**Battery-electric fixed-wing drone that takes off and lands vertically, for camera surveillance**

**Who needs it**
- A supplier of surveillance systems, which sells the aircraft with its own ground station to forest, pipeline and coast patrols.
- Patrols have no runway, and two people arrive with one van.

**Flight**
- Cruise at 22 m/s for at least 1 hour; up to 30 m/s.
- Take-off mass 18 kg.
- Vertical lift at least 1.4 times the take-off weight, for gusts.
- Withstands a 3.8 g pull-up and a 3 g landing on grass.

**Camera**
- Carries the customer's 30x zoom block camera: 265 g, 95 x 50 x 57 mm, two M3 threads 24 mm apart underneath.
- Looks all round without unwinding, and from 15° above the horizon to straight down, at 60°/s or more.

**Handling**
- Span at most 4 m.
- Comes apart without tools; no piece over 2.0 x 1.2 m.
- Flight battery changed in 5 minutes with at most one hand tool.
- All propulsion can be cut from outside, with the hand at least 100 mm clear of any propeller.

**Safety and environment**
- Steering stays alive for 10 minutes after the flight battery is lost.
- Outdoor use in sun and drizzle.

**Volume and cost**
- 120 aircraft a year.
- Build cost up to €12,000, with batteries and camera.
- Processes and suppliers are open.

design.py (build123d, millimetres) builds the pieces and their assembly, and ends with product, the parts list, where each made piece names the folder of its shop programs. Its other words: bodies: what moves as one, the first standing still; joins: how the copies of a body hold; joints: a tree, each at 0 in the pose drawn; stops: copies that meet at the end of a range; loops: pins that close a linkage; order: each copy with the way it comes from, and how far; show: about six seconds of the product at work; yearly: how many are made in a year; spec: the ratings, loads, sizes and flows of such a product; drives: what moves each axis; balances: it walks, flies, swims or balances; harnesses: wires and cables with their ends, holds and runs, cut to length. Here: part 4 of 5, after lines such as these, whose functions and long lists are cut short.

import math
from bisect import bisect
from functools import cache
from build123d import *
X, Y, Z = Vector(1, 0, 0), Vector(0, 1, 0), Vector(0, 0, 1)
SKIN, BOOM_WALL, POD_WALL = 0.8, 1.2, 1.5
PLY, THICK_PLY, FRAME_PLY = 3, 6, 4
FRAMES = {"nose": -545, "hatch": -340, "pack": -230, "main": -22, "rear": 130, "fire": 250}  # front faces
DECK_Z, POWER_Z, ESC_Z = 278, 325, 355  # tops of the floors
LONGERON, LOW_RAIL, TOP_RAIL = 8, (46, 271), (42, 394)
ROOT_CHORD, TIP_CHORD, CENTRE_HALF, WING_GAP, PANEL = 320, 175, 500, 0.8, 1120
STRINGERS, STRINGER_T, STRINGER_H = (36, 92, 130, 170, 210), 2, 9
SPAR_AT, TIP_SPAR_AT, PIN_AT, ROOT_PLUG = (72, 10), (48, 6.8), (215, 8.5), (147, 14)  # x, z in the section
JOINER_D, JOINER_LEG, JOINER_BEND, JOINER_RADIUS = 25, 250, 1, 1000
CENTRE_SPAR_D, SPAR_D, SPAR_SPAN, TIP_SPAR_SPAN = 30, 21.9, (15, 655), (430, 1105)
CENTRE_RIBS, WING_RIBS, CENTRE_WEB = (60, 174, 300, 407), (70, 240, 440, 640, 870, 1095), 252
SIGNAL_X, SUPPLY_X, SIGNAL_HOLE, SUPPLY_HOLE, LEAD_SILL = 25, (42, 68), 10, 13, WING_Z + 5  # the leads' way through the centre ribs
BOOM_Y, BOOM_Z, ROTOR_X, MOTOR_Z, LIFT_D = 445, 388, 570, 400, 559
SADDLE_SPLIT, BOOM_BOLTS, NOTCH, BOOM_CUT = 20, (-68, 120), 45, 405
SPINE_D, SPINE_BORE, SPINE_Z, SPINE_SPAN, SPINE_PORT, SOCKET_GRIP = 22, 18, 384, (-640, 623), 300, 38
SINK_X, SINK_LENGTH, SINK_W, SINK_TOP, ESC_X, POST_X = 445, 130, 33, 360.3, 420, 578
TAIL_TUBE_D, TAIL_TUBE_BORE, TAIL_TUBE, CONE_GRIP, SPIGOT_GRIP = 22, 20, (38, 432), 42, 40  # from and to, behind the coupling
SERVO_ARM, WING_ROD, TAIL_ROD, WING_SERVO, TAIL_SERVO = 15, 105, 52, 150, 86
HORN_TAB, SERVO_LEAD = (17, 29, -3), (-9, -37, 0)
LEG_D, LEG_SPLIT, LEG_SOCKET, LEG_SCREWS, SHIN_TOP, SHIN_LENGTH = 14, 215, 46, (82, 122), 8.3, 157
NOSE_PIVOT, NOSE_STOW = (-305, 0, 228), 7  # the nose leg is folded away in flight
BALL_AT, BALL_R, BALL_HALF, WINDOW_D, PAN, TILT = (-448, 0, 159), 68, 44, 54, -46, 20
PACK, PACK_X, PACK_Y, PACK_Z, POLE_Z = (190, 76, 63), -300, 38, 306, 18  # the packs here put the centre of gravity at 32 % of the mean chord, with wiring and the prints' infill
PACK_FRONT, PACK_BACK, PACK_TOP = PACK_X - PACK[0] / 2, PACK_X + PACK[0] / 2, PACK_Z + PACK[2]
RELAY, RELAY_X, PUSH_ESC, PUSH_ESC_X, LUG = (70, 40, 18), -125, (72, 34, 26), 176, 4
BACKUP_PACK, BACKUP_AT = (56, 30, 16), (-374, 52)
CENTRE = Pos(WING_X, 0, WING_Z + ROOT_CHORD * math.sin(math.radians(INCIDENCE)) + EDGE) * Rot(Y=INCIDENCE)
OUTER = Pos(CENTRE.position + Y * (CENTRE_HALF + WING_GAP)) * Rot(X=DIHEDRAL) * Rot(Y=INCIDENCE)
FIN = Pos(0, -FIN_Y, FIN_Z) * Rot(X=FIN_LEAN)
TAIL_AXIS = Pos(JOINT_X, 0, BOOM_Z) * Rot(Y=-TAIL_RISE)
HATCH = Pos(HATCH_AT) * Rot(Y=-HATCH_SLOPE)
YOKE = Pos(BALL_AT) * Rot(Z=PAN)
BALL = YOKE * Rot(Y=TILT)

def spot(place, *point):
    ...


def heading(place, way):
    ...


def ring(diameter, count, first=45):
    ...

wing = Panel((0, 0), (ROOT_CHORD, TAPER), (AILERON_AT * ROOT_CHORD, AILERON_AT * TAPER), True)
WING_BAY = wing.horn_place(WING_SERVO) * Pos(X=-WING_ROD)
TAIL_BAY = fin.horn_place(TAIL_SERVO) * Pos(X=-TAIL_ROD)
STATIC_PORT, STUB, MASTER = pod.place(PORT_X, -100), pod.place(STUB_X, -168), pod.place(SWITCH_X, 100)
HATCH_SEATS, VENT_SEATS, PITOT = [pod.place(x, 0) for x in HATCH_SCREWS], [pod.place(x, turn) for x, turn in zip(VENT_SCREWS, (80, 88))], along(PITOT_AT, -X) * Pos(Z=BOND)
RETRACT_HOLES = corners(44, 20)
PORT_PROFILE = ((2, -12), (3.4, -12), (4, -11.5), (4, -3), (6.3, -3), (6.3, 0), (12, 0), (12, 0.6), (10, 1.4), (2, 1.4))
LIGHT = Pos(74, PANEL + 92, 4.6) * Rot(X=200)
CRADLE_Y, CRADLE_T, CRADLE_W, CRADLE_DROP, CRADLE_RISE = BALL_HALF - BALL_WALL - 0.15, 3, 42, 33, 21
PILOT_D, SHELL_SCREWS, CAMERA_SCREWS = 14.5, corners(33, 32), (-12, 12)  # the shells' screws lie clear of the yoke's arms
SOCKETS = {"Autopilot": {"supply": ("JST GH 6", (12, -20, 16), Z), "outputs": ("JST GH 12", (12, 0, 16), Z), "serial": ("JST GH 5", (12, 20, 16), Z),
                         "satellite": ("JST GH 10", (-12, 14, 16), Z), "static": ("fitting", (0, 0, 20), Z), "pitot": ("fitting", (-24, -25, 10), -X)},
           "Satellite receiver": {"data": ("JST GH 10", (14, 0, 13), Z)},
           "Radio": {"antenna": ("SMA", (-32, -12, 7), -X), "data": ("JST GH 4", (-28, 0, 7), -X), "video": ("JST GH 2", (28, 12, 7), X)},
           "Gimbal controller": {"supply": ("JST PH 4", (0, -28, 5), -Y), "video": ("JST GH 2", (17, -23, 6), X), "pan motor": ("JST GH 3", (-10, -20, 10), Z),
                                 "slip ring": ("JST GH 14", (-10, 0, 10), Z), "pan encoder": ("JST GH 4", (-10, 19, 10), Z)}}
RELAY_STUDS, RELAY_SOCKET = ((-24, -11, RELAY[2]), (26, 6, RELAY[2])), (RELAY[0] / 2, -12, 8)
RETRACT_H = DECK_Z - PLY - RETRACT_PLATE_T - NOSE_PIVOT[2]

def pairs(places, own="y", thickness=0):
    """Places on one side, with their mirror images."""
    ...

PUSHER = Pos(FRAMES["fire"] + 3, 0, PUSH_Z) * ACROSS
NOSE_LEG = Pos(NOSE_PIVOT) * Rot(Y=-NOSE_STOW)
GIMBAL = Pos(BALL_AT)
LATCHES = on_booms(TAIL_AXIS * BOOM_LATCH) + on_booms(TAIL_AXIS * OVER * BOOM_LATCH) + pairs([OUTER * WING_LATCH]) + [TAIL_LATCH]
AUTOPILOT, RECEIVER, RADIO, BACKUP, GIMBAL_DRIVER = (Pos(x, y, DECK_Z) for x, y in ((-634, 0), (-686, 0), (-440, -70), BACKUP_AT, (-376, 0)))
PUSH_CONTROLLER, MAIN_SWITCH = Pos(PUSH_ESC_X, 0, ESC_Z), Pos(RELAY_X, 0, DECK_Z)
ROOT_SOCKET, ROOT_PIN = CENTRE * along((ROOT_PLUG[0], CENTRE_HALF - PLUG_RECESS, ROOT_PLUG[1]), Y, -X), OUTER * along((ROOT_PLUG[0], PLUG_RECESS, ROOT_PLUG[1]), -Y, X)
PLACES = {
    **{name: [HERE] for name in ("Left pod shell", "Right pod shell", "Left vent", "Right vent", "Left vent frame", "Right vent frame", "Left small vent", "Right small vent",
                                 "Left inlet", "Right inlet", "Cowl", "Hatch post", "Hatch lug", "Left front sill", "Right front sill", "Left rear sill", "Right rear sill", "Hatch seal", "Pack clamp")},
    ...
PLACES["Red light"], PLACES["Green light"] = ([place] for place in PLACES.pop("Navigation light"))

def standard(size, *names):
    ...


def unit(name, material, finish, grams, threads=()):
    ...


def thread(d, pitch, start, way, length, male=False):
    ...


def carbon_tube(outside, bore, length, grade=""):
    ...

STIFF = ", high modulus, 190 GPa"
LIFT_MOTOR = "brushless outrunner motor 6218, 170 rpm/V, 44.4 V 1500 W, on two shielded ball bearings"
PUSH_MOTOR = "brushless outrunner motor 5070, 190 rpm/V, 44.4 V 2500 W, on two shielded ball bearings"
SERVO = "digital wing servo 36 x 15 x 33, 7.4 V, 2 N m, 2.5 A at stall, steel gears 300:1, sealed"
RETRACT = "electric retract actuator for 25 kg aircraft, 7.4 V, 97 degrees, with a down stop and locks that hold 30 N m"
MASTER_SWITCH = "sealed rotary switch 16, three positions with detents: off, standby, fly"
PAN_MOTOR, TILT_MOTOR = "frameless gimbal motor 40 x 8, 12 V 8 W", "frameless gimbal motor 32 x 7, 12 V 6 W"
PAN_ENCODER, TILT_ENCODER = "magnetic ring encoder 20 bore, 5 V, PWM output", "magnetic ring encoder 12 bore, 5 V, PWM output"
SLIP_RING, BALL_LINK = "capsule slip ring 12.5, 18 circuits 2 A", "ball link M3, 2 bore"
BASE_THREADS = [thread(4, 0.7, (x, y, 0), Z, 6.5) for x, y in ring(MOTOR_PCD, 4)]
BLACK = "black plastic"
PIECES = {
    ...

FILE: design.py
    **standard("ISO7380 M3x6", "Hatch screw", "Damper screw", "Camera screw", "Keeper screw", "Sink screw", "Controller screw"), **standard("ISO7380 M3x14", "Board screw"),
    **standard("ISO7380 M3x10", "Arm screw", "Switch screw", "Stay screw", "Firewall screw"), **standard("ISO4762 M3x30", "Long stay screw"), **standard("ISO7380 M4x16", "Bearer screw"),
    **standard("ISO7380 M3x8", "Retract screw", "Plate screw", "Housing screw", "Shaft screw", "Cheek screw", "Latch screw", "Vent screw", "Ring screw"),
    **standard("ISO10642 M3x6", "Shell screw"), **standard("ISO10642 M3x8", "Trunnion screw"),
    **standard("ISO7380 M4x8", "Pusher screw", "Motor screw"), **standard("ISO7380 M4x10", "Bar screw"), **standard("ISO7380 M5x16", "Leg screw"),
    **standard("ISO4762 M2x8", "Link screw"), **standard("ISO4762 M3x8", "Post screw"), **standard("ISO4762 M5x20", "Boom bolt"), **standard("ISO4762 M5x8", "Keel screw"), **standard("ISO4762 M6x20", "Wing bolt"),
    **standard("TAPPING 2.2x6.5", "Servo screw", "Cover screw", "Plug screw", "Tail screw", "Brow screw"), **standard("INSERT M3x4", "Hatch insert"), **standard("INSERT M3x5.7", "Vent insert", "Sink insert", "Post insert", "Latch insert"),
    **standard("ISO4032 M3", "Board nut", "Switch nut"), **standard("ISO4032 M4", "Bearer nut", "Clamp nut"), **standard("ISO7089 M10", "Pusher washer"),
    "Pusher nut": unit("nylon-insert lock nut DIN 985, M10 fine", "steel", "zinc steel", 11, [thread(10, 1, (0, 0, 0), Z, 10)]),
    "Bolt cover": unit("self-adhesive vinyl cover disc 18", "PVC", "#8b9a9e plastic", 0.1),
    "Spine bush": unit("nylon cable bush for a 10 hole", "PA6", BLACK, 0.1), "Yoke bush": unit("nylon cable bush for a 5 hole", "PA6", BLACK, 0.1),
    "Spigot bush": unit("nylon cable bush for a 12 hole", "PA6", BLACK, 0.1),
    **standard("ROD M3x90", "Wing pushrod"), **standard("ROD M3x35", "Tail pushrod"),
    **standard("ISO2338 8x20", "Incidence pin"), **standard("ISO2338 5x50", "Bridge pin"), **standard("ISO2338 3x8", "Stop pin"), **standard("ISO2338 3x30", "Spine pin"),
    **standard("BEARING 6804", "Pan bearing outer", "Pan bearing inner"), **standard("BEARING 6801", "Tilt bearing outer", "Tilt bearing inner"),
    "Centre spar": carbon_tube(CENTRE_SPAR_D, JOINER_D + 0.2, 2 * CENTRE_HALF, ", high modulus, a third of its plies at 45 degrees"),
    "Wing spar": carbon_tube(SPAR_D, 20, SPAR_SPAN[1] - SPAR_SPAN[0], STIFF), "Tip spar": carbon_tube(12, 10, TIP_SPAR_SPAN[1] - TIP_SPAR_SPAN[0], STIFF),
    "Boom spine": carbon_tube(SPINE_D, SPINE_BORE, SPINE_SPAN[1] - SPINE_SPAN[0], STIFF + ", cut and cross-drilled by its supplier"), "Tail tube": carbon_tube(TAIL_TUBE_D, TAIL_TUBE_BORE, TAIL_TUBE[1] - TAIL_TUBE[0], STIFF),
    "Fin spar": carbon_tube(8, 6, 336), "Shin": carbon_tube(LEG_D, LEG_D - 2, SHIN_LENGTH), "Nose leg": carbon_tube(LEG_D, LEG_D - 2, 200),
    **{f"Root {half}": unit(f"D-sub 9 panel {half}, solder cups, turned gold contacts 5 A", "steel", "zinc steel", 6) for half in ("socket", "plug")},
    "Lift stator": unit(LIFT_MOTOR, "aluminium", "black anodised aluminium", 215, BASE_THREADS),
    "Lift rotor": unit(LIFT_MOTOR, "steel", "blackened steel", 125, [thread(6, 1, (0, 0, 49), Z, 11, True)]),
    "Pusher stator": unit(PUSH_MOTOR, "aluminium", "black anodised aluminium", 290, BASE_THREADS),
    "Pusher rotor": unit(PUSH_MOTOR, "steel", "chrome", 190, [thread(10, 1, (0, 0, 104), Z, 16, True)]),
    "Clockwise propeller": unit("carbon propeller 22 x 6.6, clockwise", "carbon fibre", "#4a5055 plastic", 45),
    "Anticlockwise propeller": unit("carbon propeller 22 x 6.6, anticlockwise", "carbon fibre", "#4a5055 plastic", 45),
    "Pusher propeller": unit("carbon pusher propeller 17 x 12", "carbon fibre", "#9aa8a3 plastic", 60),
    "Motor controller": unit("brushless motor controller (ESC) 60 V 40 A, uncased and coated, active braking", "aluminium", BLACK, 45),
    "Servo": unit(SERVO, "aluminium", "black anodised aluminium", 38), "Servo arm": unit(SERVO, "aluminium", "aluminium", 3, [thread(2, 0.4, (0, 1, -SERVO_ARM), -Y, 2.5)]),
    "Ball link": unit(BALL_LINK, "PA6", BLACK, 0.5, [thread(3, 0.5, (17, 0, 0), -X, 11)]), "Link ball": unit(BALL_LINK, "brass", "brass", 0.5),
    **{name + part: unit(f"adjustable toggle latch with safety catch and keeper, {length} long", "stainless steel 304", "stainless steel", grams)
       for name, length in (("Long latch", 73), ("Short latch", 55)) for part, grams in (("", 8), (" keeper", 2))},
    "Retract": unit(RETRACT, "aluminium", "black anodised aluminium", 125, [thread(3, 0.5, (x, y, RETRACT_H), -Z, 8) for x, y in RETRACT_HOLES]),
    "Retract trunnion": unit(RETRACT, "steel", "steel", 55), "Foot": unit("rubber tube plug foot 14", "rubber", "black rubber", 3),
    "Battery": unit("semi-solid lithium-polymer battery 6S 22.2 V 22 Ah 10C, with protection and thermistor", "lithium polymer", "#2b4a7a plastic", 1970),
    "Main switch": unit("solid-state battery switch 60 V 200 A, with pre-charge and a bolted slow 125 A fuse", "aluminium", "black anodised aluminium", 95),
    "Master switch": unit(MASTER_SWITCH, "PA6", BLACK, 10), "Switch knob": unit(MASTER_SWITCH, "PA6", BLACK, 2),
    "Pusher controller": unit("brushless motor controller (ESC) 60 V 80 A, with finned heat sink, active braking", "aluminium", "black anodised aluminium", 105),
    "Thumb screw": unit("knurled thumb screw DIN 464 M4x12", "steel", "zinc steel", 9, [thread(4, 0.7, (0, 0, 0), -Z, 12, True)]),
    "Clamp pad": unit("self-adhesive EPDM foam pad 40 x 15 x 4, squeezed to 3", "foam", "black rubber", 0.4), "Hatch seal": unit("self-adhesive EPDM foam sealing tape 6 x 1.6", "foam", "black rubber", 2),
    "Pack liner": unit("self-adhesive EPDM foam strip 52 x 4 x 3, squeezed to 2", "foam", "black rubber", 0.1),
    "Backup battery": unit("lithium iron phosphate battery 2S 6.6 V 0.85 Ah 20C, with protection, balancer and thermistor", "lithium iron phosphate", "#2b4a7a plastic", 52),
    "Backup strap": unit("hook-and-loop webbing strap 10 x 150", "fabric", "black fabric", 1),
    "Autopilot": unit("autopilot 5 V 2.5 W, two inertial units, barometer and airspeed sensor", "aluminium", "#d06a1e plastic", 45),
    "Satellite receiver": unit("GNSS receiver with compass and patch antenna, 5 V 0.5 W", "ABS", BLACK, 26),
    "Radio": unit("data and video radio 12 V 6 W, with finned heat sink and fan", "aluminium", "aluminium", 74),
    "Antenna": unit("stub antenna 2.4 GHz, bulkhead mount", "aluminium", "aluminium", 7),
    "Red light": unit("LED navigation light 7.4 V 1 W, red", "PC", "#c8283c plastic", 4), "Green light": unit("LED navigation light 7.4 V 1 W, green", "PC", "#2f8f6a plastic", 4),
    "Board spacer": unit("nylon spacer 6 x 3.2 x 5", "PA6", "white plastic", 0.1),
    "Gimbal controller": unit("two-axis brushless gimbal controller 12 V, with a serial port for the camera", "aluminium", BLACK, 24),
    "Damper": unit("rubber vibration mount 10 x 10, M3 both ends", "rubber", "black rubber", 2, [thread(3, 0.5, (0, 0, 0), Z, 4.2), thread(3, 0.5, (0, 0, 10), -Z, 4.7)]),
    "Pan stator": unit(PAN_MOTOR, "steel", "copper", 36), "Pan rotor": unit(PAN_MOTOR, "steel", "steel", 14),
    "Tilt stator": unit(TILT_MOTOR, "steel", "copper", 24), "Tilt rotor": unit(TILT_MOTOR, "steel", "steel", 8),
    "Pan encoder head": unit(PAN_ENCODER, "FR4", "green plastic", 3), "Pan encoder ring": unit(PAN_ENCODER, "steel", "blackened steel", 6),
    "Tilt encoder head": unit(TILT_ENCODER, "FR4", "green plastic", 5), "Tilt encoder ring": unit(TILT_ENCODER, "steel", "blackened steel", 6),
    "Lock nut": unit("slotted bearing lock nut M20x1", "steel", "steel", 7, [thread(20, 1, (0, 0, 0), Z, 4)]),
    "Slip ring": unit(SLIP_RING, "ABS", BLACK, 9), "Slip ring rotor": unit(SLIP_RING, "ABS", BLACK, 3),
    "Camera": unit("30x zoom block camera with VISCA serial control and inertial sensor, 12 V 4 W", "aluminium", BLACK, 265, [thread(3, 0.5, (x, 0, CRADLE_T - CRADLE_DROP), Z, 6) for x in CAMERA_SCREWS]),
    "Window": unit("coated optical glass window 54 x 2", "glass", "#14262c plastic", 11),
}


def every(*names):
    return [f"{name}-{k + 1}" for name in names for k in range(len(PLACES[name]))]


def share(name, index, parts=2):
    """The copies that belong to one of so many like sub-assemblies."""
    count = len(PLACES[name]) // parts
    return every(name)[index * count:(index + 1) * count]


def shares(index, *names):
    return [copy for name in names for copy in share(name, index)]


def joined(how, base, *copies):
    return [[copy, base, how] for copy in copies]


# ---------------------------------------------------------------- Bodies, joints and drives

SIDES = ("Left", "Right")
ROTORS = ("front left rotor", "rear left rotor", "front right rotor", "rear right rotor")
PROPELLERS = ("Anticlockwise propeller-1", "Clockwise propeller-1", "Clockwise propeller-2", "Anticlockwise propeller-2")
SURFACES = ("left aileron", "right aileron", "left ruddervator", "right ruddervator")
STRIPS, PUSHRODS = every("Aileron hinge", "Ruddervator hinge"), every("Wing pushrod", "Tail pushrod")
COVERS = ("Servo cover B-1", "Servo cover A-1", "Servo cover A-2", "Servo cover B-2")
LIGHTS, SURFACE_SCREWS = ("Red light-1", "Green light-1"), ([], [], *(share("Tail screw", k)[:1] for k in (0, 1)))
INNER_RIBS = ["Pod rib", "Leg rib", "Inner centre rib", "Outer centre rib", "Centre end rib"]
OUTER_STRINGERS = [f"Stringer {k + 1}" for k in range(len(STRINGERS))]
OUTER_RIBS = ["Root rib", *(f"Rib {k + 1}" for k in range(len(WING_RIBS)))]
BODIES, JOINTS, LOOPS, DRIVES = {"airframe": []}, [], [], []


def axis(name, copies, place, way, on="airframe", **more):
    BODIES[name] = copies
    JOINTS.append({"name": name, "type": "hinge", "on": on, "moves": name, "at": place.position, "axis": way, **more})


def drive(joint, fixed, moving, rated, peak, speed, brake=False):
    DRIVES.append({"joint": joint, "by": [fixed, moving], "rated": rated, "peak": peak, "speed": speed, "brake": brake})


for k, name in enumerate(ROTORS):
    axis(name, [f"Lift rotor-{k + 1}", f"Rotor disc-{k + 1}", PROPELLERS[k], f"Propeller nut-{k + 1}"], PLACES["Lift rotor"][k], Z if k in (0, 3) else -Z)
    drive(name, f"Lift stator-{k + 1}", f"Lift rotor-{k + 1}", 1.1, 1.9, 6100 * 6)
axis("pusher", every("Pusher rotor", "Pusher propeller", "Pusher washer", "Pusher nut"), PUSHER, X)
drive("pusher", "Pusher stator-1", "Pusher rotor-1", 1.6, 3, 8000 * 6)
for k, name in enumerate(SURFACES):
    strip, travel, swing = (PLACES["Aileron hinge"] + PLACES["Ruddervator hinge"])[k], (20, 25)[k // 2], (31, 37)[k // 2]
    way, eyes, pins = heading(strip, Y), PLACES["Ball link"][2 * k:2 * k + 2], list(zip(share("Link screw", k, 4), share("Link ball", k, 4)))
    axis(name + " servo", [f"Servo arm-{k + 1}", *pins[0]], PLACES["Servo arm"][k], way, range=[-swing, swing])
    axis(name, [name.capitalize() + "-1", f"Horn-{k + 1}", *pins[1], *SURFACE_SCREWS[k]], strip, way, range=[-travel, travel], flexes=STRIPS[k])
    axis(name + " rod", [PUSHRODS[k], *share("Ball link", k, 4)], eyes[0], way, name + " servo")
    LOOPS.append({"between": [name + " rod", name], "at": eyes[1].position, "axis": way})
    drive(name + " servo", f"Servo-{k + 1}", f"Servo arm-{k + 1}", 1.5, 2, 400)
axis("pan", every("Pan shaft", "Pan bearing inner", "Pan rotor", "Pan encoder ring", "Lock nut", "Slip ring rotor", "Yoke plate", "Yoke bush", "Shaft screw", "Yoke arm", "Arm screw", "Stop pin",
                  "Cheek", "Cheek screw", "Tilt bearing outer", "Tilt stator", "Tilt encoder head"), GIMBAL, Z)
drive("pan", "Pan stator-1", "Pan rotor-1", 0.1, 0.2, 90)
axis("tilt", every("Camera cradle", "Trunnion", "Tilt bearing inner", "Tilt rotor", "Tilt encoder ring", "Shell screw", "Brow screw", "Trunnion screw", "Camera", "Camera screw", "Ball front", "Ball back", "Window"),
     GIMBAL, heading(YOKE, Y), "pan", range=[-20 - TILT, 110 - TILT])
drive("tilt", "Tilt stator-1", "Tilt rotor-1", 0.06, 0.1, 90)
axis("nose leg", ["Retract trunnion-1", "Nose leg-1", "Foot-3"], NOSE_LEG, Y, range=[0, 90 + NOSE_STOW])
drive("nose leg", "Retract-1", "Retract trunnion-1", 1.5, 2.5, 30, True)
axis("master switch", ["Switch knob-1"], MASTER, heading(MASTER, Z), range=[0, 90], holds_by=["Master switch-1", "Switch knob-1"])

# ---------------------------------------------------------------- Joins

BULKHEADS = every("Nose bulkhead", "Hatch bulkhead", "Pack former", "Main bulkhead", "Rear bulkhead", "Firewall")
JOINS = [
    *joined("glue", "Left pod shell-1", "Right pod shell-1", *every("Air port", "Antenna")), ["Air port-2", "Right pod shell-1", "glue"],
    *joined("glue", "Deck-1", *every("Hatch post", "Nose bulkhead"), *share("Board nut", 0)), *joined("glue", "Power shelf-1", *share("Board nut", 1)),
    *joined("glue", "Deck-1", *every("Autopilot", "Satellite receiver", "Gimbal controller", "Radio")),  # adhesive mounting tape, which peels off
    ["Hatch seal-1", "Hatch-1", "glue"], ["Master switch-1", "Right pod shell-1", "glue"], *joined("glue", "Pack clamp-1", *every("Clamp pad")),
    *joined("glue", "Battery tray-1", *every("Pack former", "Switch nut")), *(join for base in every("Deck", "Hatch bulkhead", "Pack former") for join in joined("glue", base, *every("Pack rail"))),
    *joined("glue", "Hatch bulkhead-1", "Hatch lug-1", "Deck-1", "Battery tray-1", *every("Clamp nut")), *joined("glue", "Retract plate-1", *every("Battery tray", "Lower longeron")),
    *joined("tie", "Backup strap-1", "Backup battery-1", "Lower longeron-2"),
    *joined("glue", "Main bulkhead-1", "Bearer plate-1", "Power shelf-1", "Battery tray-1"), *joined("glue", "Rear bulkhead-1", "Rear bearer-1", "Power shelf-1"),
    *joined("glue", "Controller shelf-1", "Rear bulkhead-1", "Firewall-1"),
    ["Hatch insert-1", "Hatch post-1", "press"], ["Hatch insert-2", "Hatch lug-1", "press"],
    *(join for base in every("Centre lower skin", "Centre upper skin", "Centre spar") for join in joined("glue", base, *every(*INNER_RIBS))),
    *joined("glue", "Centre lower skin-1", *every("Centre upper skin", "Centre web", "Wing bar", "Leg beam", "Boom bar", "Front saddle", "Rear saddle"), "Latch block-1", "Latch block-3"),
    *joined("glue", "Centre upper skin-1", "Centre web-1", "Cowl-1", *every("Bolt cover")),
    *(join for base in ("Centre upper skin-1", *every("Leg rib", "Inner centre rib")) for join in joined("glue", base, *every("Centre stringer"))), *joined("glue", "Centre dowel-1", *every("Centre upper skin", "Centre lower skin")),
    *joined("glue", "Nose leg-1", "Retract trunnion-1", "Foot-3"),
    *joined("press", "Pan housing-1", *every("Pan bearing outer")), *joined("press", "Pan shaft-1", *every("Pan bearing inner")),
    *joined("glue", "Pan housing-1", "Pan stator-1", "Pan encoder head-1"), *joined("glue", "Pan shaft-1", "Pan rotor-1", "Pan encoder ring-1", "Slip ring rotor-1"),
    ["Stop pin-1", "Yoke arm-1", "press"], ["Tilt stator-1", "Yoke arm-1", "glue"], ["Tilt encoder head-1", "Yoke arm-2", "glue"],
    ["Tilt rotor-1", "Trunnion-1", "glue"], ["Tilt encoder ring-1", "Trunnion-2", "glue"], ["Window-1", "Ball front-1", "glue"],
    *joined("glue", "Left tail bridge-1", *every("Bridge pin")),
    *([f"Motor controller-{k}", f"Heat sink-{k}", "glue"] for k in (1, 2, 3, 4)),  # heat-conducting adhesive
    *(join for k in range(4) for join in joined("glue", f"Heat sink-{k + 1}", *share("Sink cap", k, 4))),
    *(join for k in range(4) for join in joined("press", f"Sink post-{k + 1}", *share("Sink insert", k, 4))),
    ["Latch insert-1", "Left tail bridge-1", "press"], *joined("press", "Right tail bridge-1", "Latch insert-2", "Latch insert-3"), *joined("glue", "Yoke plate-1", *every("Yoke bush")),
    *([rod, link, "glue"] for rod, link in zip(PUSHRODS, every("Ball link")[::2])),  # bonded at the servo's end, so that the rod can't turn; the other link sets the length
    *([f"Propeller nut-{k}", f"Lift rotor-{k}", "glue"] for k in (1, 2, 3, 4)),  # removable thread-locker; the rotor's two pins carry the torque
]
for k, side in enumerate(SIDES):
    n = k + 1
    JOINS += [
        *joined("glue", f"{side} pod shell-1", *BULKHEADS, f"{side} front sill-1", f"{side} rear sill-1", f"{side} vent frame-1", f"{side} small vent-1", f"{side} inlet-1"), *joined("press", f"{side} vent frame-1", *share("Vent insert", k)),
        *joined("glue", f"Lower longeron-{n}", *every("Nose bulkhead", "Hatch bulkhead", "Main bulkhead"), "Deck-1", "Battery tray-1"), *joined("glue", f"Upper longeron-{n}", *BULKHEADS[1:5], *every("Wing bearer", "Rear bearer")),
        *([liner, frame, "glue"] for liner, frame in zip(share("Pack liner", k), every("Hatch bulkhead", "Pack former"))),
        *(join for base in ("Centre spar-1", f"Pod rib-{n}") for join in joined("glue", base, *share("Spar collar", k))),
        *joined("glue", "Leg beam-1", *shares(k, *INNER_RIBS)[:2]),
        *(join for base in shares(k, "Outer centre rib", "Centre end rib") for join in joined("glue", base, *share("Boom bar", k))),
        *(join for half in ("upper", "lower") for join in joined("glue", f"{side} {half} skin-1", *shares(k, *OUTER_RIBS, "Wing web", "Wing dowel"), f"{side} wing tip-1")),
        *(join for base in (f"{side} upper skin-1", f"Rib 1-{n}", f"Rib 2-{n}") for join in joined("glue", base, *shares(k, *OUTER_STRINGERS))),
        *([holder, base, "glue"] for holder, base in zip(share("Plug holder", k), shares(k, "Centre end rib", "Root rib"))),
        *joined("glue", f"{side} lower skin-1", f"{side} upper skin-1", f"{side} wing servo mount-1", f"Latch block-{2 * n}"),
        *joined("glue", f"Wing joiner-{n}", *shares(k, *OUTER_RIBS[:3], "Wing spar")), *joined("glue", f"Wing spar-{n}", *shares(k, *OUTER_RIBS[3:5])),
        *joined("glue", f"Tip spar-{n}", *shares(k, *OUTER_RIBS[3:])), [f"Incidence pin-{n}", f"Root rib-{n}", "glue"],
        [LIGHTS[k], f"{side} wing tip-1", "glue"],
        *joined("glue", f"{side} aileron-1", f"Horn-{n}", f"Aileron hinge-{n}"), [f"Aileron hinge-{n}", f"{side} upper skin-1", "glue"],
        *joined("glue", f"Boom spine-{n}", *shares(k, "Nose former", "Boom former", "Motor seat", "Boom hanger", "Coupling socket", "Sink post", "Keel post", "Spine bush", "Spine pin")), [f"Post insert-{n}", f"Keel post-{n}", "press"],
        *joined("glue", f"Tail tube-{n}", *shares(k, "Coupling cone", "Tail spigot")),
        *(join for half in ("Upper", "Lower") for join in joined("glue", f"{half} boom shell-{n}", *shares(k, "Nose former", "Boom former", "Coupling socket"))),
        [f"Upper boom shell-{n}", f"Lower boom shell-{n}", "glue"],
        *(join for half in share("Tail boom shell", k) for join in joined("glue", half, *shares(k, "Coupling cone", "Tail spigot"))), [*share("Tail boom shell", k), "glue"],
        *joined("glue", f"Tail spigot-{n}", f"{side} tail root-1", f"Spigot bush-{n}"),
        *(join for base in (f"{side} outer fin skin-1", f"{side} inner fin skin-1", f"Fin spar-{n}")
          for join in joined("glue", base, *shares(k, "Lower fin rib", "Upper fin rib"), f"{side} tail root-1", f"{side} tail bridge-1")),
        *joined("glue", f"{side} inner fin skin-1", f"{side} outer fin skin-1", f"Fin web-{n}", f"{side} tail servo mount-1"),
        *joined("glue", f"{side} outer fin skin-1", f"Fin web-{n}", f"Ruddervator hinge-{n}"), *joined("glue", f"{side} ruddervator-1", f"Horn-{n + 2}", f"Ruddervator hinge-{n}"),
        [f"Leg strut-{n}", f"Leg plate-{n}", "weld"], *joined("glue", f"Leg strut-{n}", f"{side} leg fairing-1", f"Knee-{n}"), *joined("glue", f"Shin-{n}", f"Knee-{n}", f"Foot-{n}"),
        [f"Tilt bearing outer-{n}", f"Yoke arm-{n}", "press"], [f"Tilt bearing inner-{n}", f"Trunnion-{n}", "press"],
    ]


# ---------------------------------------------------------------- Order of assembly

def put(copies, way=None, travel=40):
    return {"put": [copies] if isinstance(copies, str) else list(copies), **({"from": Vector(way).normalized(), "travel": travel} if way is not None else {})}


def group(name, *steps):
    return {"group": name, "steps": list(steps)}


def screw_in(copies, travel=20):
    """Screws and the like come along their own axis; those that point one way go in together."""
    steps = []
    for copy in copies:
        name, _, number = copy.rpartition("-")
        way = heading(PLACES[name][int(number) - 1], Z)
        if steps and (steps[-1]["from"] - way).length < 1e-6:
            steps[-1]["put"].append(copy)
        else:
            steps.append(put(copy, way, travel))
    return steps


def board_steps(k, name):
    return [put(share("Board nut", k), -Z), put(share("Board spacer", k), Z), put(name, Z), put(share("Board screw", k), Z)]


def shell_steps(k):
    side, out = SIDES[k], Y * (2 * k - 1)
    return [group(f"{side} pod half", put(f"{side} pod shell-1"), *(put(f"{side} {name}-1", -out) for name in ("front sill", "rear sill", "vent frame")),
                  *screw_in(share("Vent insert", k)), *[put(every("Master switch", "Switch knob"), heading(MASTER, Z))] * k),
            put(f"@{side} pod half", out, 120)]


def latch_steps(k):
    return [put([every("Long latch", "Short latch")[k], every("Long latch keeper", "Short latch keeper")[k]], heading(LATCHES[k], Z), 20), *screw_in([f"Keeper screw-{k + 1}", *share("Latch screw", k, len(LATCHES))])]


def servo_steps(k):
    return [put([f"Servo-{k + 1}", f"Servo arm-{k + 1}"], heading(PLACES["Servo screw"][2 * k], Z)), *screw_in(share("Servo screw", k, 4))]


def surface_steps(k):
    name, down, links = SURFACES[k], heading(PLACES["Servo screw"][2 * k], Z), list(zip(share("Ball link", k, 4), share("Link ball", k, 4)))
    aft = heading(PLACES["Ball link"][2 * k], X)
    return [put(name.capitalize() + "-1", -down), put(STRIPS[k], -down), put(f"Horn-{k + 1}", down),
            group(name + " pushrod", put(PUSHRODS[k]), put(links[0], -aft), put(links[1], aft)), put(f"@{name} pushrod", down),
            *screw_in(share("Link screw", k, 4), 10), put(COVERS[k], down), *screw_in(share("Cover screw", k, 4))]


def plug_steps(k, copy):
    out = heading(PLACES["Plug holder"][k], Z)
    return [put(f"Plug holder-{k + 1}", -out, 10), put(copy, out, 20), *screw_in(share("Plug screw", k, 4))]


def wing_steps(k):
    side, n, frame = SIDES[k], k + 1, pairs([OUTER])[k]
    out, up = heading(PLACES["Wing spar"][k], Z), heading(frame, Z)
    span, ribs = heading(PLACES["Tip spar"][k], Z), shares(k, *OUTER_RIBS)
    return [group(f"{side} wing", put(f"Wing joiner-{n}"), *(put(copy, out, 270) for copy in ribs[:3]), put(f"Wing spar-{n}", out, 250), *(put(copy, out, 240) for copy in ribs[3:5]),
                  put(f"Tip spar-{n}", span, 240), *(put(copy, span, 260) for copy in ribs[5:]), put(f"Incidence pin-{n}", -span), *plug_steps(2 * k + 1, f"Root plug-{n}"),
                  put(f"{side} lower skin-1", -up), put([f"Wing web-{n}", f"{side} wing servo mount-1", f"Latch block-{2 * n}"], up),
                  put(shares(k, "Wing dowel", *OUTER_STRINGERS), up), put(f"{side} wing tip-1", up), *servo_steps(k),
                  *screw_in([LIGHTS[k]]), put(f"{side} upper skin-1", up), *surface_steps(k)),
            put(f"@{side} wing", Y * (2 * k - 1), JOINER_LEG + 20), *latch_steps(4 + k)]


def boom_steps(k):
    side, n, seats, formers, hangers = SIDES[k], k + 1, share("Motor seat", k), share("Boom former", k), share("Boom hanger", k)
    drives = []
    for m in (2 * k + 1, 2 * k + 2):
        drives += [put(f"Sink post-{m}", -Z), *screw_in(share("Sink insert", m - 1, 4)),
                   group(f"controller {m}", put(f"Heat sink-{m}"), put([f"Motor controller-{m}", *share("Sink cap", m - 1, 4)], Z)), put(f"@controller {m}", -Z), *screw_in(share("Sink screw", m - 1, 4)),
                   group(f"motor {m}", put([f"Lift stator-{m}", f"Lift rotor-{m}"]), put(f"Motor plate-{m}", -Z), *screw_in(share("Motor screw", m - 1, 4))),
                   put(f"@motor {m}", Z), *screw_in(share("Plate screw", m - 1, 4))]
    return [group(f"{side} boom", put(f"Boom spine-{n}"), *(put(copy, -X, 600) for copy in (hangers[0], formers[0], seats[1], seats[0], f"Nose former-{n}")),
                  *(put(copy, X, 530) for copy in (hangers[1], formers[1], seats[2], f"Coupling socket-{n}")), put(share("Spine pin", k), Y), *screw_in([f"Spine bush-{n}"]),
                  put(f"Keel post-{n}", -Z), *screw_in([f"Post insert-{n}"]), put(f"Upper boom shell-{n}", Z), *drives),
            put(f"@{side} boom", -Z, 80), *screw_in(share("Boom bolt", k), 50)]


def tail_half(k):
    side, n, up, spar = SIDES[k], k + 1, heading(pairs([FIN])[k], Z), heading(PLACES["Fin spar"][k], Z)
    upper, lower, above = *share("Tail boom shell", k), heading(TAIL_AXIS, Z)
    return group(f"{side} tail", put(f"Fin spar-{n}"), *(put(copy, spar, 230) for copy in (f"Lower fin rib-{n}", f"Upper fin rib-{n}", f"{side} tail bridge-1")),
                 put(f"{side} tail root-1", -spar), put(f"{side} inner fin skin-1", -up, 14), put([f"Fin web-{n}", f"{side} tail servo mount-1"], up), put(f"{side} outer fin skin-1", up),
                 *servo_steps(2 + k), *surface_steps(2 + k),
                 group(f"{side} spigot", put(f"Tail spigot-{n}"), *screw_in([f"Spigot bush-{n}"])),
                 *(put(copy, heading(TAIL_AXIS, -X), 50) for copy in (f"@{side} spigot", *shares(k, "Tail tube", "Coupling cone"))), put(lower, -above), put(upper, above))


def leg_steps(k):
    side, n, thigh, shin = SIDES[k], k + 1, heading(PLACES["Knee"][k], Z), heading(PLACES["Shin"][k], Z)
    return [group(f"{side} leg", put(f"Leg plate-{n}"), put(f"Leg strut-{n}", thigh), put(f"{side} leg fairing-1", thigh, 350), put(f"Knee-{n}", thigh, 130), put(f"Shin-{n}", shin, 50), put(f"Foot-{n}", shin)),
            put(f"@{side} leg", -Z), *screw_in(share("Leg screw", k))]


LOOK, TILT_AXIS, CAMERA_UP, WING_UP = heading(BALL, X), heading(BALL, Y), heading(BALL, Z), heading(CENTRE, Z)
ORDER = [
    put("Hatch bulkhead-1"), put(every("Clamp nut"), X), put(every("Lower longeron"), X, 230), put("Nose bulkhead-1", -X),
    group("tray", put("Battery tray-1"), put("Retract plate-1", -Z), put(every("Switch nut"), -Z), put(every("Main switch", "Pack former"), Z), *screw_in(every("Switch screw")),
          put(["Retract-1", "Retract trunnion-1"], -Z), *screw_in(every("Retract screw")), *screw_in(["Nose leg-1"], 40), *screw_in(["Foot-3"])),
    put("@tray", X, 330), put("Main bulkhead-1", X), *screw_in(every("Pack liner")),
    group("power shelf", put("Power shelf-1"), *board_steps(1, "Power board-1")), put("@power shelf", X),
    group("rear frame", put("Rear bulkhead-1"), put("Rear bearer-1", -X), put(every("Motor stay"), X), *screw_in(every("Long stay screw", "Stay screw"), 40)), put("@rear frame", X),
    put(every("Upper longeron"), X, 490), put("Bearer plate-1", Z), put("Wing bearer-1", Z), *screw_in(every("Bearer screw", "Bearer nut")),
    group("controller shelf", put("Controller shelf-1"), put("Pusher controller-1", Z), *screw_in(every("Controller screw"))), put("@controller shelf", X, 130),
    group("pusher drive", put("Firewall-1"), put(["Pusher stator-1", "Pusher rotor-1"], X), *screw_in(every("Pusher screw"))), put("@pusher drive", X),
    {"put": share("Firewall screw", 0), "path": [X * 14, Z * 40]}, *screw_in(share("Firewall screw", 1)),
    group("deck", put("Deck-1"), *board_steps(0, "Service board-1"), put(every("Damper", "Autopilot", "Satellite receiver", "Gimbal controller"), Z), *screw_in(share("Damper screw", 0))),
    put("@deck", Z), put(["Radio-1", "Backup battery-1"], Z, 30),
    {"put": ["Backup strap-1"], "in_place": "threaded"},
    group("gimbal", put("Camera cradle-1"), *({"put": [f"Trunnion-{k + 1}"], "path": [TILT_AXIS * way * -22, CAMERA_UP * 50]} for k, way in enumerate((1, -1))),
          *screw_in(every("Trunnion screw")), put("Camera-1", CAMERA_UP, 60), *screw_in(every("Camera screw")), put("Ball front-1", LOOK, 70), put("Ball back-1", -LOOK, 70), put("Window-1", LOOK), *screw_in(every("Shell screw", "Brow screw")),
          put("Yoke arm-1", TILT_AXIS), put("Stop pin-1", TILT_AXIS), put(["Tilt bearing outer-1", "Tilt bearing inner-1"], TILT_AXIS), put(["Tilt stator-1", "Tilt rotor-1"], TILT_AXIS),
          put("Yoke arm-2", -TILT_AXIS), put(["Tilt bearing outer-2", "Tilt bearing inner-2"], -TILT_AXIS), put(["Tilt encoder head-1", "Tilt encoder ring-1"], -TILT_AXIS),
          # The pan bearings are pressed by a sleeve on both rings, with the shaft's flange on a ring anvil and the housing's flange on a split ring
          group("pan drive", put("Pan shaft-1"), put("Pan housing-1", Z), put(["Pan bearing outer-1", "Pan bearing inner-1"], Z, 55), put("Bearing spacer-1", Z, 50), put(["Pan bearing outer-2", "Pan bearing inner-2"], Z, 45),
                put(["Pan stator-1", "Pan rotor-1"], Z), put(["Pan encoder head-1", "Pan encoder ring-1"], Z), put("Lock nut-1", Z)),
          group("yoke top", put("Yoke plate-1"), put(every("Yoke bush"), Z), put("@pan drive", Z), *screw_in(every("Shaft screw"))), put("@yoke top", Z), *screw_in(every("Arm screw")),
          put(["Slip ring-1", "Slip ring rotor-1"], Z), *screw_in(every("Ring screw")), put("Cheek-1", TILT_AXIS, 20), put("Cheek-2", -TILT_AXIS, 20), *screw_in(every("Cheek screw"))),
    put("Gimbal plate-1", Z), *screw_in(share("Damper screw", 1)), put("@gimbal", -Z, 110), *screw_in(every("Housing screw")),
    {"put": every("Pack rail"), "path": [Z * 24, X * -170, Z * 100]},
    *shell_steps(0), *screw_in(every("Air port", "Antenna")), *shell_steps(1), put("Hatch post-1", Z), put("Hatch lug-1", -X), *screw_in(every("Hatch insert")),
    put(every("Left small vent", "Left inlet"), -Y), put(every("Right small vent", "Right inlet"), Y),
    group("centre section", put("Centre spar-1"),
          *(put(copy, Y * way, 460) for k, way in enumerate((-1, 1)) for copy in (f"Spar collar-{2 * k + 1}", f"Pod rib-{k + 1}", f"Spar collar-{2 * k + 2}", *shares(k, *INNER_RIBS[1:]))),
          put(every("Wing bar", "Leg beam", "Boom bar"), -Z), *screw_in(every("Bar screw")), put("Centre lower skin-1", -WING_UP), put(["Centre web-1", "Latch block-1", "Latch block-3"], WING_UP),
          *plug_steps(0, "Root socket-1"), *plug_steps(2, "Root socket-2"),
          *boom_steps(0), *boom_steps(1), put(every("Lower boom shell"), -Z), *screw_in(every("Keel screw", "Post screw")),
          put(every("Centre dowel", "Centre stringer"), WING_UP), put("Centre upper skin-1", WING_UP),
          {"put": every("Front saddle"), "path": [X * -150, Z * 40]}, {"put": every("Rear saddle"), "path": [X * 200, Z * 40]}),
    put("@centre section", Z), *screw_in(every("Wing bolt"), 50), put(every("Bolt cover"), Z), put("Cowl-1", Z),
    put("Left vent-1", -Y), put("Right vent-1", Y), *screw_in(every("Vent screw")),
    *leg_steps(0), *leg_steps(1),
    group("tail", tail_half(0), put("@Left tail"), put(every("Bridge pin"), Y), tail_half(1), put("@Right tail", Y), *screw_in(every("Latch insert", "Tail screw")), *latch_steps(6)),
    put("@tail", heading(TAIL_AXIS, X)), *(step for k in range(4) for step in latch_steps(k)),
    *wing_steps(0), *wing_steps(1),
    put(every("Rotor disc"), Z), put(PROPELLERS, Z), put(every("Propeller nut"), Z), put("Pusher propeller-1", X), put("Pusher washer-1", X), put("Pusher nut-1", X),
    {"put": ["Battery-2"], "path": [X * -140, Y * -PACK_Y, Z * 12, X * -35, Z * 140]}, {"put": ["Battery-1"], "path": [X * -168, Z * 150]},
    group("pack clamp", put("Pack clamp-1"), *screw_in(every("Clamp pad"), 30)), {"put": ["@pack clamp"], "path": [X * -35, Z * 80]}, *screw_in(every("Thumb screw")),
    group("hatch", put("Hatch-1"), put("Hatch seal-1", heading(HATCH, -Z), 110)), put("@hatch", heading(HATCH, Z), 110), *screw_in(every("Hatch screw")),
]


# ---------------------------------------------------------------- Wiring
# Rail         Source                                             Amps                      Feeds, with their fuses
# 44.4 V       two 6S packs in series, through the main switch    hover 62, peak 195 of 220  four lift controllers (34 A peak; 35 A, XT60, AWG12); the pusher's (60 A peak; 63 A, AWG8); service board (5 A)
# 12 V         service board, TPS54560                            1.7 of 5                  radio (1 A); gimbal controller, and through it the camera (2 A)
# 7.4 V left   service board, TPS54560 or backup pack, by diodes  0.8, stalled 5 of 5       left aileron and left ruddervator servo (3 A each)
# 7.4 V right  service board, TPS54560 or backup pack, by diodes  0.8, stalled 5 of 5       right aileron and right ruddervator servo (3 A each)
# 7.4 V        service board, TPS54560                            1.1 of 5                  lights (1 A), nose leg (2 A), and the backup pack's float charge at 7.1 V
# 5 V          service board, AP63205 from 12 V, 7.4 V or backup  0.6 of 2                  autopilot, and through it the satellite receiver
# Each propeller motor has its controller (phase leads), which brakes it; the autopilot commands these by M1 to M5, the servos by S1 to S4 and the nose leg by GEAR,
# and reads the battery's AMPS and VOLTS and the backup pack's RESERVE_VOLTS. The gimbal controller drives the pan motor and reads its encoder directly, and reaches
# tilt motor, tilt encoder and camera (video, inertial sensor, zoom and focus) through 14 circuits of the slip ring.
# The master switch is worked from outside. Off: all is dead. Standby: the backup pack feeds autopilot and servos. Fly: the main switch closes as well; one step back cuts all five drives.
# The main fuse guards against shorts: it bears the 122 A of a transition without end, and the peak for 20 seconds.

VOLTS, HOVER_AMPS = 44.4, 62
TRUNK_NETS = ("VSERVICE", "GND", "+S1", "+S3", "GND", "M1", "M2", "S1", "S3", "AMPS", "ARM", "GND", "+LIGHTS", "+S2", "+S4", "GND", "M5", "M3", "M4", "S2", "S4", "GND")
# The left wing's plug has 12 ways and the right one's 14, so that they can't be crossed
WING_NETS = [(f"M{2 * k + 1}", f"M{2 * k + 2}", f"S{k + 3}", f"S{k + 1}", f"+S{k + 3}", f"+S{k + 1}", *["GND"] * 5, "+LIGHTS", *["GND"] * 2 * k) for k in (0, 1)]
SUPPLY_NETS = ("+5V", "+5V", "AMPS", "VOLTS", "GND", "GND")  # Pixhawk DS-009 power port
GNSS_NETS, GNSS_PINS = ("+5V", "GNSS_TX", "GNSS_RX", "SCL", "SDA", "GND"), (1, 2, 3, 4, 5, 10)  # Pixhawk DS-009 GPS port
OUTPUT_NETS = ("M1", "M2", "M3", "M4", "M5", "S1", "S2", "S3", "S4", "GEAR", "RESERVE_VOLTS", "GND")
SERIAL_NETS = ("RADIO_TX", "RADIO_RX", "GIMBAL_TX", "GIMBAL_RX", "GND")
RADIO_NETS, GIMBAL_NETS = (("+" + name, name + "_TX", name + "_RX", "GND") for name in ("RADIO", "GIMBAL"))
GEAR_NETS, BACKUP_NETS, MASTER_NETS, ARM_NETS = ("GEAR", "+GEAR", "GND"), ("GND", "BACKUP"), ("STANDBY", "ARM", "GND"), ("ARM", "GND")

CAMERA_NETS = ("+12V", "GND", "VIDEO", "VIDEO_RETURN", "IMU_SDA", "IMU_SCL", "ZOOM_TX", "ZOOM_RX")
DRIVE_SOCKETS = ((10, -28), (29, -28), (10, 28), (29, 28))  # on the power board, for the four rotors
TAIL_PLUG, ROOT_PINS = (-5, 0, -11.7), (1, 2, 3, 6, 7)  # a servo on the first three pins, the light on two of the second row
THICK, FINE, FINEST = "AWG22 PTFE", "AWG26 PTFE", "AWG30 PTFE"


def end(copy, by, at, out, row=Y, **more):
    return {"on": copy, "by": by, "at": Vector(at), "out": Vector(out).normalized(), "row": row, **more}


def header(board, number, **more):
    return {"board": board + " board-1", "ref": f"J{number}", **more}


def port(name, socket, **more):
    kind, at, out = SOCKETS[name][socket]
    return end(name + "-1", kind, spot(PLACES[name][0], at), out, **more)


def breakout(at, way):
    return {"at": Vector(at), "along": Vector(way).normalized()}


def tie(copy, at, way=X):
    return {"tie": copy, **breakout(at, way)}


def dab(copy, at, way=X):
    return {"by": "glue", "on": copy, **breakout(at, way)}


def on_deck(x, y, lift=1.8):
    return {"by": "tape", "on": "Deck-1", **breakout((x, y, DECK_Z + lift), X)}


def phases(motor):
    return [f"{motor}_{phase}" for phase in "UVW"]


def wires(nets, size, amps=0, to="b", pins=None, to_pins=None):
    """Wires from the end a, pin by pin unless the pins are given; amps are those of supply and motor wires."""
    found = []
    for k, net in enumerate(nets):
        colour = {"_U": "yellow", "_V": "green", "_W": "blue", "ND": "black"}.get(net[-2:], "red" if net[0] == "+" or net in ("CELLS", "PACK", "LINK", "VSERVICE", "BACKUP") else "white")
        found.append([net, f"a.{pins[k] if pins else k + 1}", f"{to}.{to_pins[k] if to_pins else k + 1}", f"{size} {colour}", 0.01 if colour == "white" else amps])
    return found


def harness(name, after, ends, runs, conductors, cover=None, side=1, key="wires"):
    """Holds stand in the runs where they hold; one cover for all runs, or one for each; side -1 mirrors the whole."""
    def sided(thing):
        if isinstance(thing, (tuple, Vector)):
            return [round(v * sign, 2) for v, sign in zip(thing, (1, side, 1))]
        return {word: sided(value) for word, value in thing.items()} if isinstance(thing, dict) else thing
    holds = list({id(item): item for run in runs for item in run if isinstance(item, dict)}.values())
    ways = [[f"h{holds.index(item) + 1}" if isinstance(item, dict) else sided(item) for item in run] for run in runs]
    covers = cover if isinstance(cover, list) else [cover] * len(runs)
    HARNESSES.append({"name": name, "after": after, "ends": sided(ends), "holds": {f"h{k + 1}": sided(hold) for k, hold in enumerate(holds)},
                      "runs": [{"via": way, "cover": cover} if cover else way for way, cover in zip(ways, covers)], key: conductors})


def lead(name, after, a, b, way, conductors, **more):
    harness(name, after, {"a": a, "b": b}, [["a", *way, "b"]], conductors, **more)


def pack_plug(n):
    return end(f"Battery-{n}", "SB50", spot(PLACES["Battery"][n - 1], -PACK[0] / 2, 0, POLE_Z), -X, after="Thumb screw-1", amps=120, keyed="the packs are alike, and either may take either plug")  # AWG6 contacts


HARNESSES, OPEN_POD, MAINS = [], "Backup battery-1", "AWG6 silicone"
over_packs = [[240, (PACK_FRONT - 62, y, 352), (PACK_FRONT - 30, y, 379), (FRAMES["hatch"], y, 379), tie(rail, (-285, y, 386.1)), 99, (FRAMES["pack"], y, 380), tie(rail, (-190, y, 386.1))]
              for rail, y in zip(every("Upper longeron"), (-TOP_RAIL[0], TOP_RAIL[0]))]
harness("Battery", OPEN_POD, {"a": pack_plug(1), "b": pack_plug(2), "switch": end("Main switch-1", "ring M5", spot(MAIN_SWITCH, RELAY_STUDS[0]), -Y, Z), "board": header("Power", 2, out=Z)},
        [["a", 120, (PACK_FRONT - 68, 0, PACK_Z + POLE_Z), "b"], ["a", *over_packs[0], 125, (-152, -44, 355), (-149, -42, 315), "switch"],
         ["b", *over_packs[1], 111, tie("Upper longeron-2", (-80, TOP_RAIL[0], 386.1)), 170, (-20, 30, 369), (12, 15, 380), (36, 14, 364), "board"]],
        [["CELLS", "a.1", "switch.1", MAINS + " red", HOVER_AMPS], ["LINK", "a.2", "b.1", MAINS + " blue", HOVER_AMPS], ["GND", "b.2", "board.1", MAINS + " black", HOVER_AMPS]])
lead("Battery plus", OPEN_POD, end("Main switch-1", "ring M5", spot(MAIN_SWITCH, RELAY_STUDS[1]), X, Z), header("Power", 1, out=Z),
     [115, (-66, 2, 315), (-52, -8, 355), dab("Main bulkhead-1", (-20, -12, 372)), 98, (14, -12, 378), (36, -9, 364)], wires(["PACK"], MAINS, HOVER_AMPS))
lead("Arming", OPEN_POD, header("Power", 12), end("Main switch-1", "JST PH 2", spot(MAIN_SWITCH, RELAY_SOCKET), X),
     [80, (24, -16, 358), (4, -26, 350), dab("Main bulkhead-1", (-20, -26, POWER_Z + 9.2)), 90, (-50, -20, 310)], wires(ARM_NETS, FINE), cover="twisted")
lead("Master switch", "@Right pod half", end("Master switch-1", "lead", spot(MASTER, 0, 0, -24), heading(MASTER, -Z), Z, pitch=1.2), header("Service", 9),
     [105, (-696, 20, 250), (-676, 38, 264), (-671, 42, 280), on_deck(-650, 38), 70, (-612, 38, 298)], wires(MASTER_NETS, FINE), cover="twisted")
for number, net, name, y in ((13, "GND", "minus", -5), (7, "+M5", "plus", 5)):
    lead("Pusher " + name, OPEN_POD, header("Power", number, out=Z), end("Pusher controller-1", "lead", spot(PUSH_CONTROLLER, -PUSH_ESC[0] / 2, y, 8), -X), [100, (76, y, 360), (98, y, 368)], wires([net], "AWG8 silicone", 56))
lead("Pusher signal", OPEN_POD, header("Power", 11), end("Pusher controller-1", "lead", spot(PUSH_CONTROLLER, -PUSH_ESC[0] / 2, 13, 8), -X, pitch=1.2), [128, (38, 3, 350), (56, 8, 352), (70, 15, 358), (110, 14, 362)], wires(["M5", "GND"], FINE), cover="twisted")
lead("Pusher phases", OPEN_POD, end("Pusher controller-1", "solder", spot(PUSH_CONTROLLER, PUSH_ESC[0] / 2, 0, 10), X, pitch=6.4), end("Pusher stator-1", "lead", (253, 0, 369.6), -X, pitch=6.3), [42], wires(phases("PUSHER"), "AWG8 silicone", 50))
lead("Trunk", "@Right pod half", header("Service", 1), header("Power", 10),
     [185, (-556, 60, 322), (-532, 74, 298), (-490, 78, 284), on_deck(-425, 76, 4), 87.5, dab("Hatch bulkhead-1", (-338, 76, DECK_Z + 4)), 112, dab("Pack former-1", (-228, 70, 292)),
      95, {**on_deck(-140, 58, 4), "on": "Battery tray-1"}, 160, (-80, 62, 305), (-50, 58, 350), dab("Main bulkhead-1", (-20, 59.5, 355)), 90, (4, 30, 366)],
     wires(TRUNK_NETS, THICK, 1), cover="braid")
for name, number, y, nets in (("supply", 2, -20, SUPPLY_NETS), ("outputs", 3, 0, OUTPUT_NETS), ("serial", 4, 20, SERIAL_NETS)):
    lead("Autopilot " + name, OPEN_POD, header("Service", number), port("Autopilot", name), [55, (-608, y, 311)], wires(nets, FINE, 0.3))
lead("Satellite receiver", OPEN_POD, port("Autopilot", "satellite"), port("Satellite receiver", "data"), [45, (-659, 7, 309)], wires(GNSS_NETS, FINE, 0.1, "b", GNSS_PINS, GNSS_PINS))
lead("Radio", OPEN_POD, header("Service", 5), port("Radio", "data"), [82, (-525, -58, 300), (-492, -69, 287)], wires(RADIO_NETS, FINE, 0.5), cover="twisted")
lead("Gimbal supply", OPEN_POD, header("Service", 6), port("Gimbal controller", "supply", row=X), [68, (-507, -47, 302), on_deck(-470, -49), 56, on_deck(-415, -49), 50], wires(GIMBAL_NETS, "AWG24 PTFE", 1.2), cover="twisted")
lead("Video", OPEN_POD, port("Gimbal controller", "video"), port("Radio", "video"), [94, (-348, -32, 284), (-362, -52, 290), (-392, -58, 286)], wires(CAMERA_NETS[2:4], FINE), cover="twisted")
lead("Nose leg", OPEN_POD, header("Service", 7), end("Retract-1", "lead", (NOSE_PIVOT[0] - 15, -14, 250), -Y, X, pitch=1.2),
     [128, (-545, -62, 305), {**on_deck(-440, -55.5, 15.8), "on": "Radio-1"}, 133, (-378, -67, 289), (-365, -66, 274), (-355, -55, 256),
      dab("Hatch bulkhead-1", (-338, -36, 256.2)), 42], wires(GEAR_NETS, "AWG24 PTFE", 0.5), cover="twisted")
lead("Backup", OPEN_POD, header("Service", 8), end("Backup battery-1", "lead", spot(BACKUP, -BACKUP_PACK[0] / 2, 0, 8), -X, pitch=2), [100, (-530, 54, 310), (-505, 54, 294), on_deck(-460, 54), 60], wires(BACKUP_NETS, "AWG18 PTFE", 2.1))
lead("Antenna", "Antenna-1", end("Antenna-1", "lead", spot(STUB, 0, 0, -9), heading(STUB, -Z)), port("Radio", "antenna"),
     [146, (-688, -26, 250), (-675, -42, 277), (-658, -54, 291), on_deck(-625, -64), 67, on_deck(-560, -76), 76], [{"kind": "RG316 coax", "d": 2.5, "from": "a", "to": "b"}], key="cables")
lead("Static line", "Antenna-1", end("Air port-1", "fitting", spot(STATIC_PORT, 0, 0, PORT_PROFILE[0][1]), heading(STATIC_PORT, -Z), X), port("Autopilot", "static"),
     [270, (-597, -25, 262), (-615, 15, 250), (-634, 44, 256), (-640, 52, 277), (-638, 46, 310), (-635, 22, 328), (-634, 2, 314)], [{"kind": "silicone hose 5x3", "d": 5, "from": "a", "to": "b"}], key="cables")
lead("Pitot line", "Antenna-1", end("Air port-2", "fitting", spot(PITOT, 0, 0, PORT_PROFILE[0][1]), X), port("Autopilot", "pitot"),
     [122, (-772, -8, 250), (-745, -22, 282), on_deck(-712, -25, 2.8), 56], [{"kind": "silicone hose 5x3", "d": 5, "from": "a", "to": "b"}], key="cables")

for k, side in enumerate(SIDES):
    n, way, spine, ribs, laid = k + 1, 2 * k - 1, f"Boom spine-{k + 1}", shares(k, *INNER_RIBS), "Boom bolt-4"
    inner, outer, beside = BOOM_Y - 9.5, BOOM_Y + 10.5, SPINE_Z + 7.5
    ties = {-1: [88, (24, inner - 1, 410), tie(spine, (-22, inner, beside + 5)), 134.5, (BOOM_BOLTS[0], BOOM_Y - 12, 400), tie(spine, (-155, inner, beside + 5)), 125.5, tie(spine, (-280, inner, beside + 5))],
            1: [126, (84, inner - 1, 410), (BOOM_BOLTS[1], BOOM_Y - 12, 400), tie(spine, (168, inner, beside + 5)), 112.5, tie(spine, (280, inner, beside + 5))]}
    # Power runs inboard of the spine, signals outboard; both pass over the hangers' shoulders. Each lead has a loop in the pod, so that it is plugged with the wing propped 80 above its seat
    for m, aft, x, loop in ((2 * k + 1, -1, SUPPLY_X[0], [155, (60, 24, 385), (24, 12, 398), (20, 10, 418), (40, 34, 422)]), (2 * k + 2, 1, SUPPLY_X[1], [155, (96, 30, 380), (116, 18, 386), (94, 8, 398), (72, 16, 418)])):
        controller, name = f"Motor controller-{m}", ROTORS[m - 1].capitalize()
        lead(name + " supply", laid, header("Power", m + 2, keyed="all five carry the same supply"), end(controller, "solder", (aft * (ESC_X - 35), BOOM_Y + 3, 368.6), X * -aft, pitch=5),
             [*loop, dab(ribs[0], (x, 61.5, 418.2), Y), 116, dab(ribs[1], (x, 176.5, 417.8), Y), 126, dab(ribs[2], (x, 301.5, 417.8), Y), 111, dab(ribs[3], (x, 411.5, 417.8), (aft * 0.3, 1, 0)),
              *ties[aft], 120, (aft * 322, BOOM_Y - 16, 383), (aft * 355, BOOM_Y - 6, 369.5)],
             wires(["GND", f"+M{m}"], "AWG12 silicone", HOVER_AMPS / 4), side=way)
        lead(name + " phases", laid, end(controller, "solder", (aft * (ESC_X + 35), BOOM_Y, 368.6), X * aft, pitch=4), end(f"Lift stator-{m}", "lead", (aft * (ROTOR_X - 29), BOOM_Y, MOTOR_Z + 4.3), X * -aft, pitch=3.8),
             [110, (aft * 474, BOOM_Y + 9, 371), (aft * 490, BOOM_Y + 16, 385), (aft * 508, BOOM_Y + 9, 401)], wires(phases(f"M{m}"), "AWG14 silicone", 20), side=way)
    fork, drop = dab(ribs[3], (SIGNAL_X, 411.5, 415.8), Y), breakout((16, 440, 423), Y)
    rear = tie(spine, (255, outer, beside))
    coupling = spot(Pos(Y=BOOM_Y) * TAIL_AXIS, TAIL_PLUG)
    harness(f"{side} wing signals", laid,
            {"a": header("Power", 8 + k),
             **{name: end(f"Motor controller-{2 * k + m}", "solder", (aft * (ESC_X - 28), BOOM_Y + 10.5, 371.5), (-aft, 0.5, 0.7), Z, pitch=1.2) for name, m, aft in (("front", 1, -1), ("rear", 2, 1))},
             "root": end(f"Root socket-{n}", "solder", spot(ROOT_SOCKET, 0, 0, -7), -Y, X, pitch=1.4),
             "tail": end(f"Coupling socket-{n}", "JST SM 3", coupling, -X, mates=f"{side} tail.a", fitted_in_place=True)},
            [["a", 280, (20, 32, 368), (-4, 44, 380), (-2, 24, 390), (18, 30, 406), (25, 61, 424), dab(ribs[1], (SIGNAL_X, 176.5, 415.8), Y), 126, dab(ribs[2], (SIGNAL_X, 301.5, 415.8), Y), 111, fork, 81, "root"], [fork, 32, drop],
             [drop, 68, (2, 453, 414), tie(spine, (-32, outer, beside)), 136, (BOOM_BOLTS[0], outer + 1, 398), tie(spine, (-165, outer, beside)),
              127, tie(spine, (-290, outer, beside)), 108, (-350, BOOM_Y + 15, 385), "front"],
             [drop, 80, (26, 453, 414), tie(spine, (75, outer, beside)), 92.5, (BOOM_BOLTS[1], outer + 1, 398), tie(spine, (165, outer, beside)), 92, rear, 143, (345, BOOM_Y + 15, 385), "rear"],
             [rear, 392, (SPINE_PORT - 12, BOOM_Y + 17, SPINE_Z + 1), (SPINE_PORT, BOOM_Y + 10, SPINE_Z), (SPINE_PORT + 14, BOOM_Y, SPINE_Z - 2), (500, BOOM_Y, SPINE_Z - 4), "tail"]],
            [wire for to, pins, amps in (("front", (1, 7), 0), ("rear", (2, 8), 0), ("tail", (3, 5, 9), 0.4), ("root", (4, 6, 10, 12, 11), 0.4))
             for wire in wires([WING_NETS[k][pin - 1] for pin in pins], THICK, amps, to, pins, ROOT_PINS)], ["twisted"] * 4 + ["braid"], way)
    fork, span, bay = breakout(spot(OUTER, ROOT_PLUG[0], 35, ROOT_PLUG[1]), Y), heading(OUTER, Y), OUTER * WING_BAY
    sills = [dab(f"Rib {r}-{n}", spot(OUTER, x, WING_RIBS[r - 1] + PLY / 2, wing.z(x, WING_RIBS[r - 1], -1, 6.2)), span) for r, x in ((2, 182), (3, 150), (4, 118), (5, 103), (6, 78))]
    floor = [dab(f"{side} lower skin-1", spot(OUTER, x, y, wing.z(x, y, -1, SKIN + 1.3)), span) for x, y in ((182, 160), (166, 341), (134, 541), (110, 756), (90, 984))]
    # The root plug and its socket are screwed to their ribs, and mate pin for pin as the wing slides on
    harness(f"{side} outer wing", f"Servo screw-{2 * n}",
            {"a": end(f"Root plug-{n}", "solder", spot(ROOT_PIN, 0, 0, -7), span, X, pitch=1.4),
             "servo": end(f"Servo-{n}", "JST PA 3", spot(bay, SERVO_LEAD), heading(bay, -Y), heading(bay, X)), "light": end(LIGHTS[k], "solder", spot(OUTER * LIGHT, 0, 0, -1), heading(OUTER * LIGHT, -Z), X, pitch=3.5)},
            [["a", 25, fork, 88, spot(OUTER, 141, 71, 10), "servo"], [fork, 135, spot(OUTER, 157, 71, 8), spot(OUTER, 172, 100, 6), floor[0], 82.5, sills[0], 102, floor[1], 103, sills[1], 102, floor[2], 103, sills[2],
                                           117, floor[3], 118, sills[3], 114, floor[4], 114.5, sills[4], 150, spot(OUTER, 45, PANEL + 15, 7), spot(OUTER * LIGHT, 0, 30, -16), spot(OUTER * LIGHT, 0, 5, -9.5), "light"]],
            wires((f"S{n}", f"+S{n}", "GND"), THICK, 0.4, "servo") + wires(("+LIGHTS", "GND"), THICK, 0.15, "light", ROOT_PINS[3:]), "twisted", way)
    tail, bay = Pos(Y=-BOOM_Y) * TAIL_AXIS, FIN * TAIL_BAY
    coil = [spot(tail, 36 + 8 * i, y, z) for i, (y, z) in enumerate(3 * ring(14, 4, -90))]  # slack to draw the plug out of the cone
    lead(f"{side} tail", f"Coupling cone-{n}", end(f"Coupling cone-{n}", "JST SM 3", spot(tail, TAIL_PLUG), X, -Y, mates=f"{side} wing signals.tail", fitted_in_place=True),
         end(f"Servo-{n + 2}", "JST PA 3", spot(bay, SERVO_LEAD), heading(bay, -Y), heading(bay, X)),
         [445, *coil, spot(tail, 260, 0, -7), dab(f"Tail spigot-{n}", spot(tail, TAIL_TUBE[1] - SPIGOT_GRIP + 4, 0, -4.3)) | {"after": f"@{side} spigot"}, 214, spot(tail, 520, 0, -1), spot(FIN, 1191, 8, 1), spot(FIN, 1203, 30, 0)],
         wires((f"S{n + 2}", f"+S{n + 2}", "GND"), THICK, 0.4), cover="braid", side=-way)

PAN_NETS, TILT_NETS = ("+5V", "PAN_ANGLE", "GND"), ("+5V", "TILT_ANGLE", "GND")
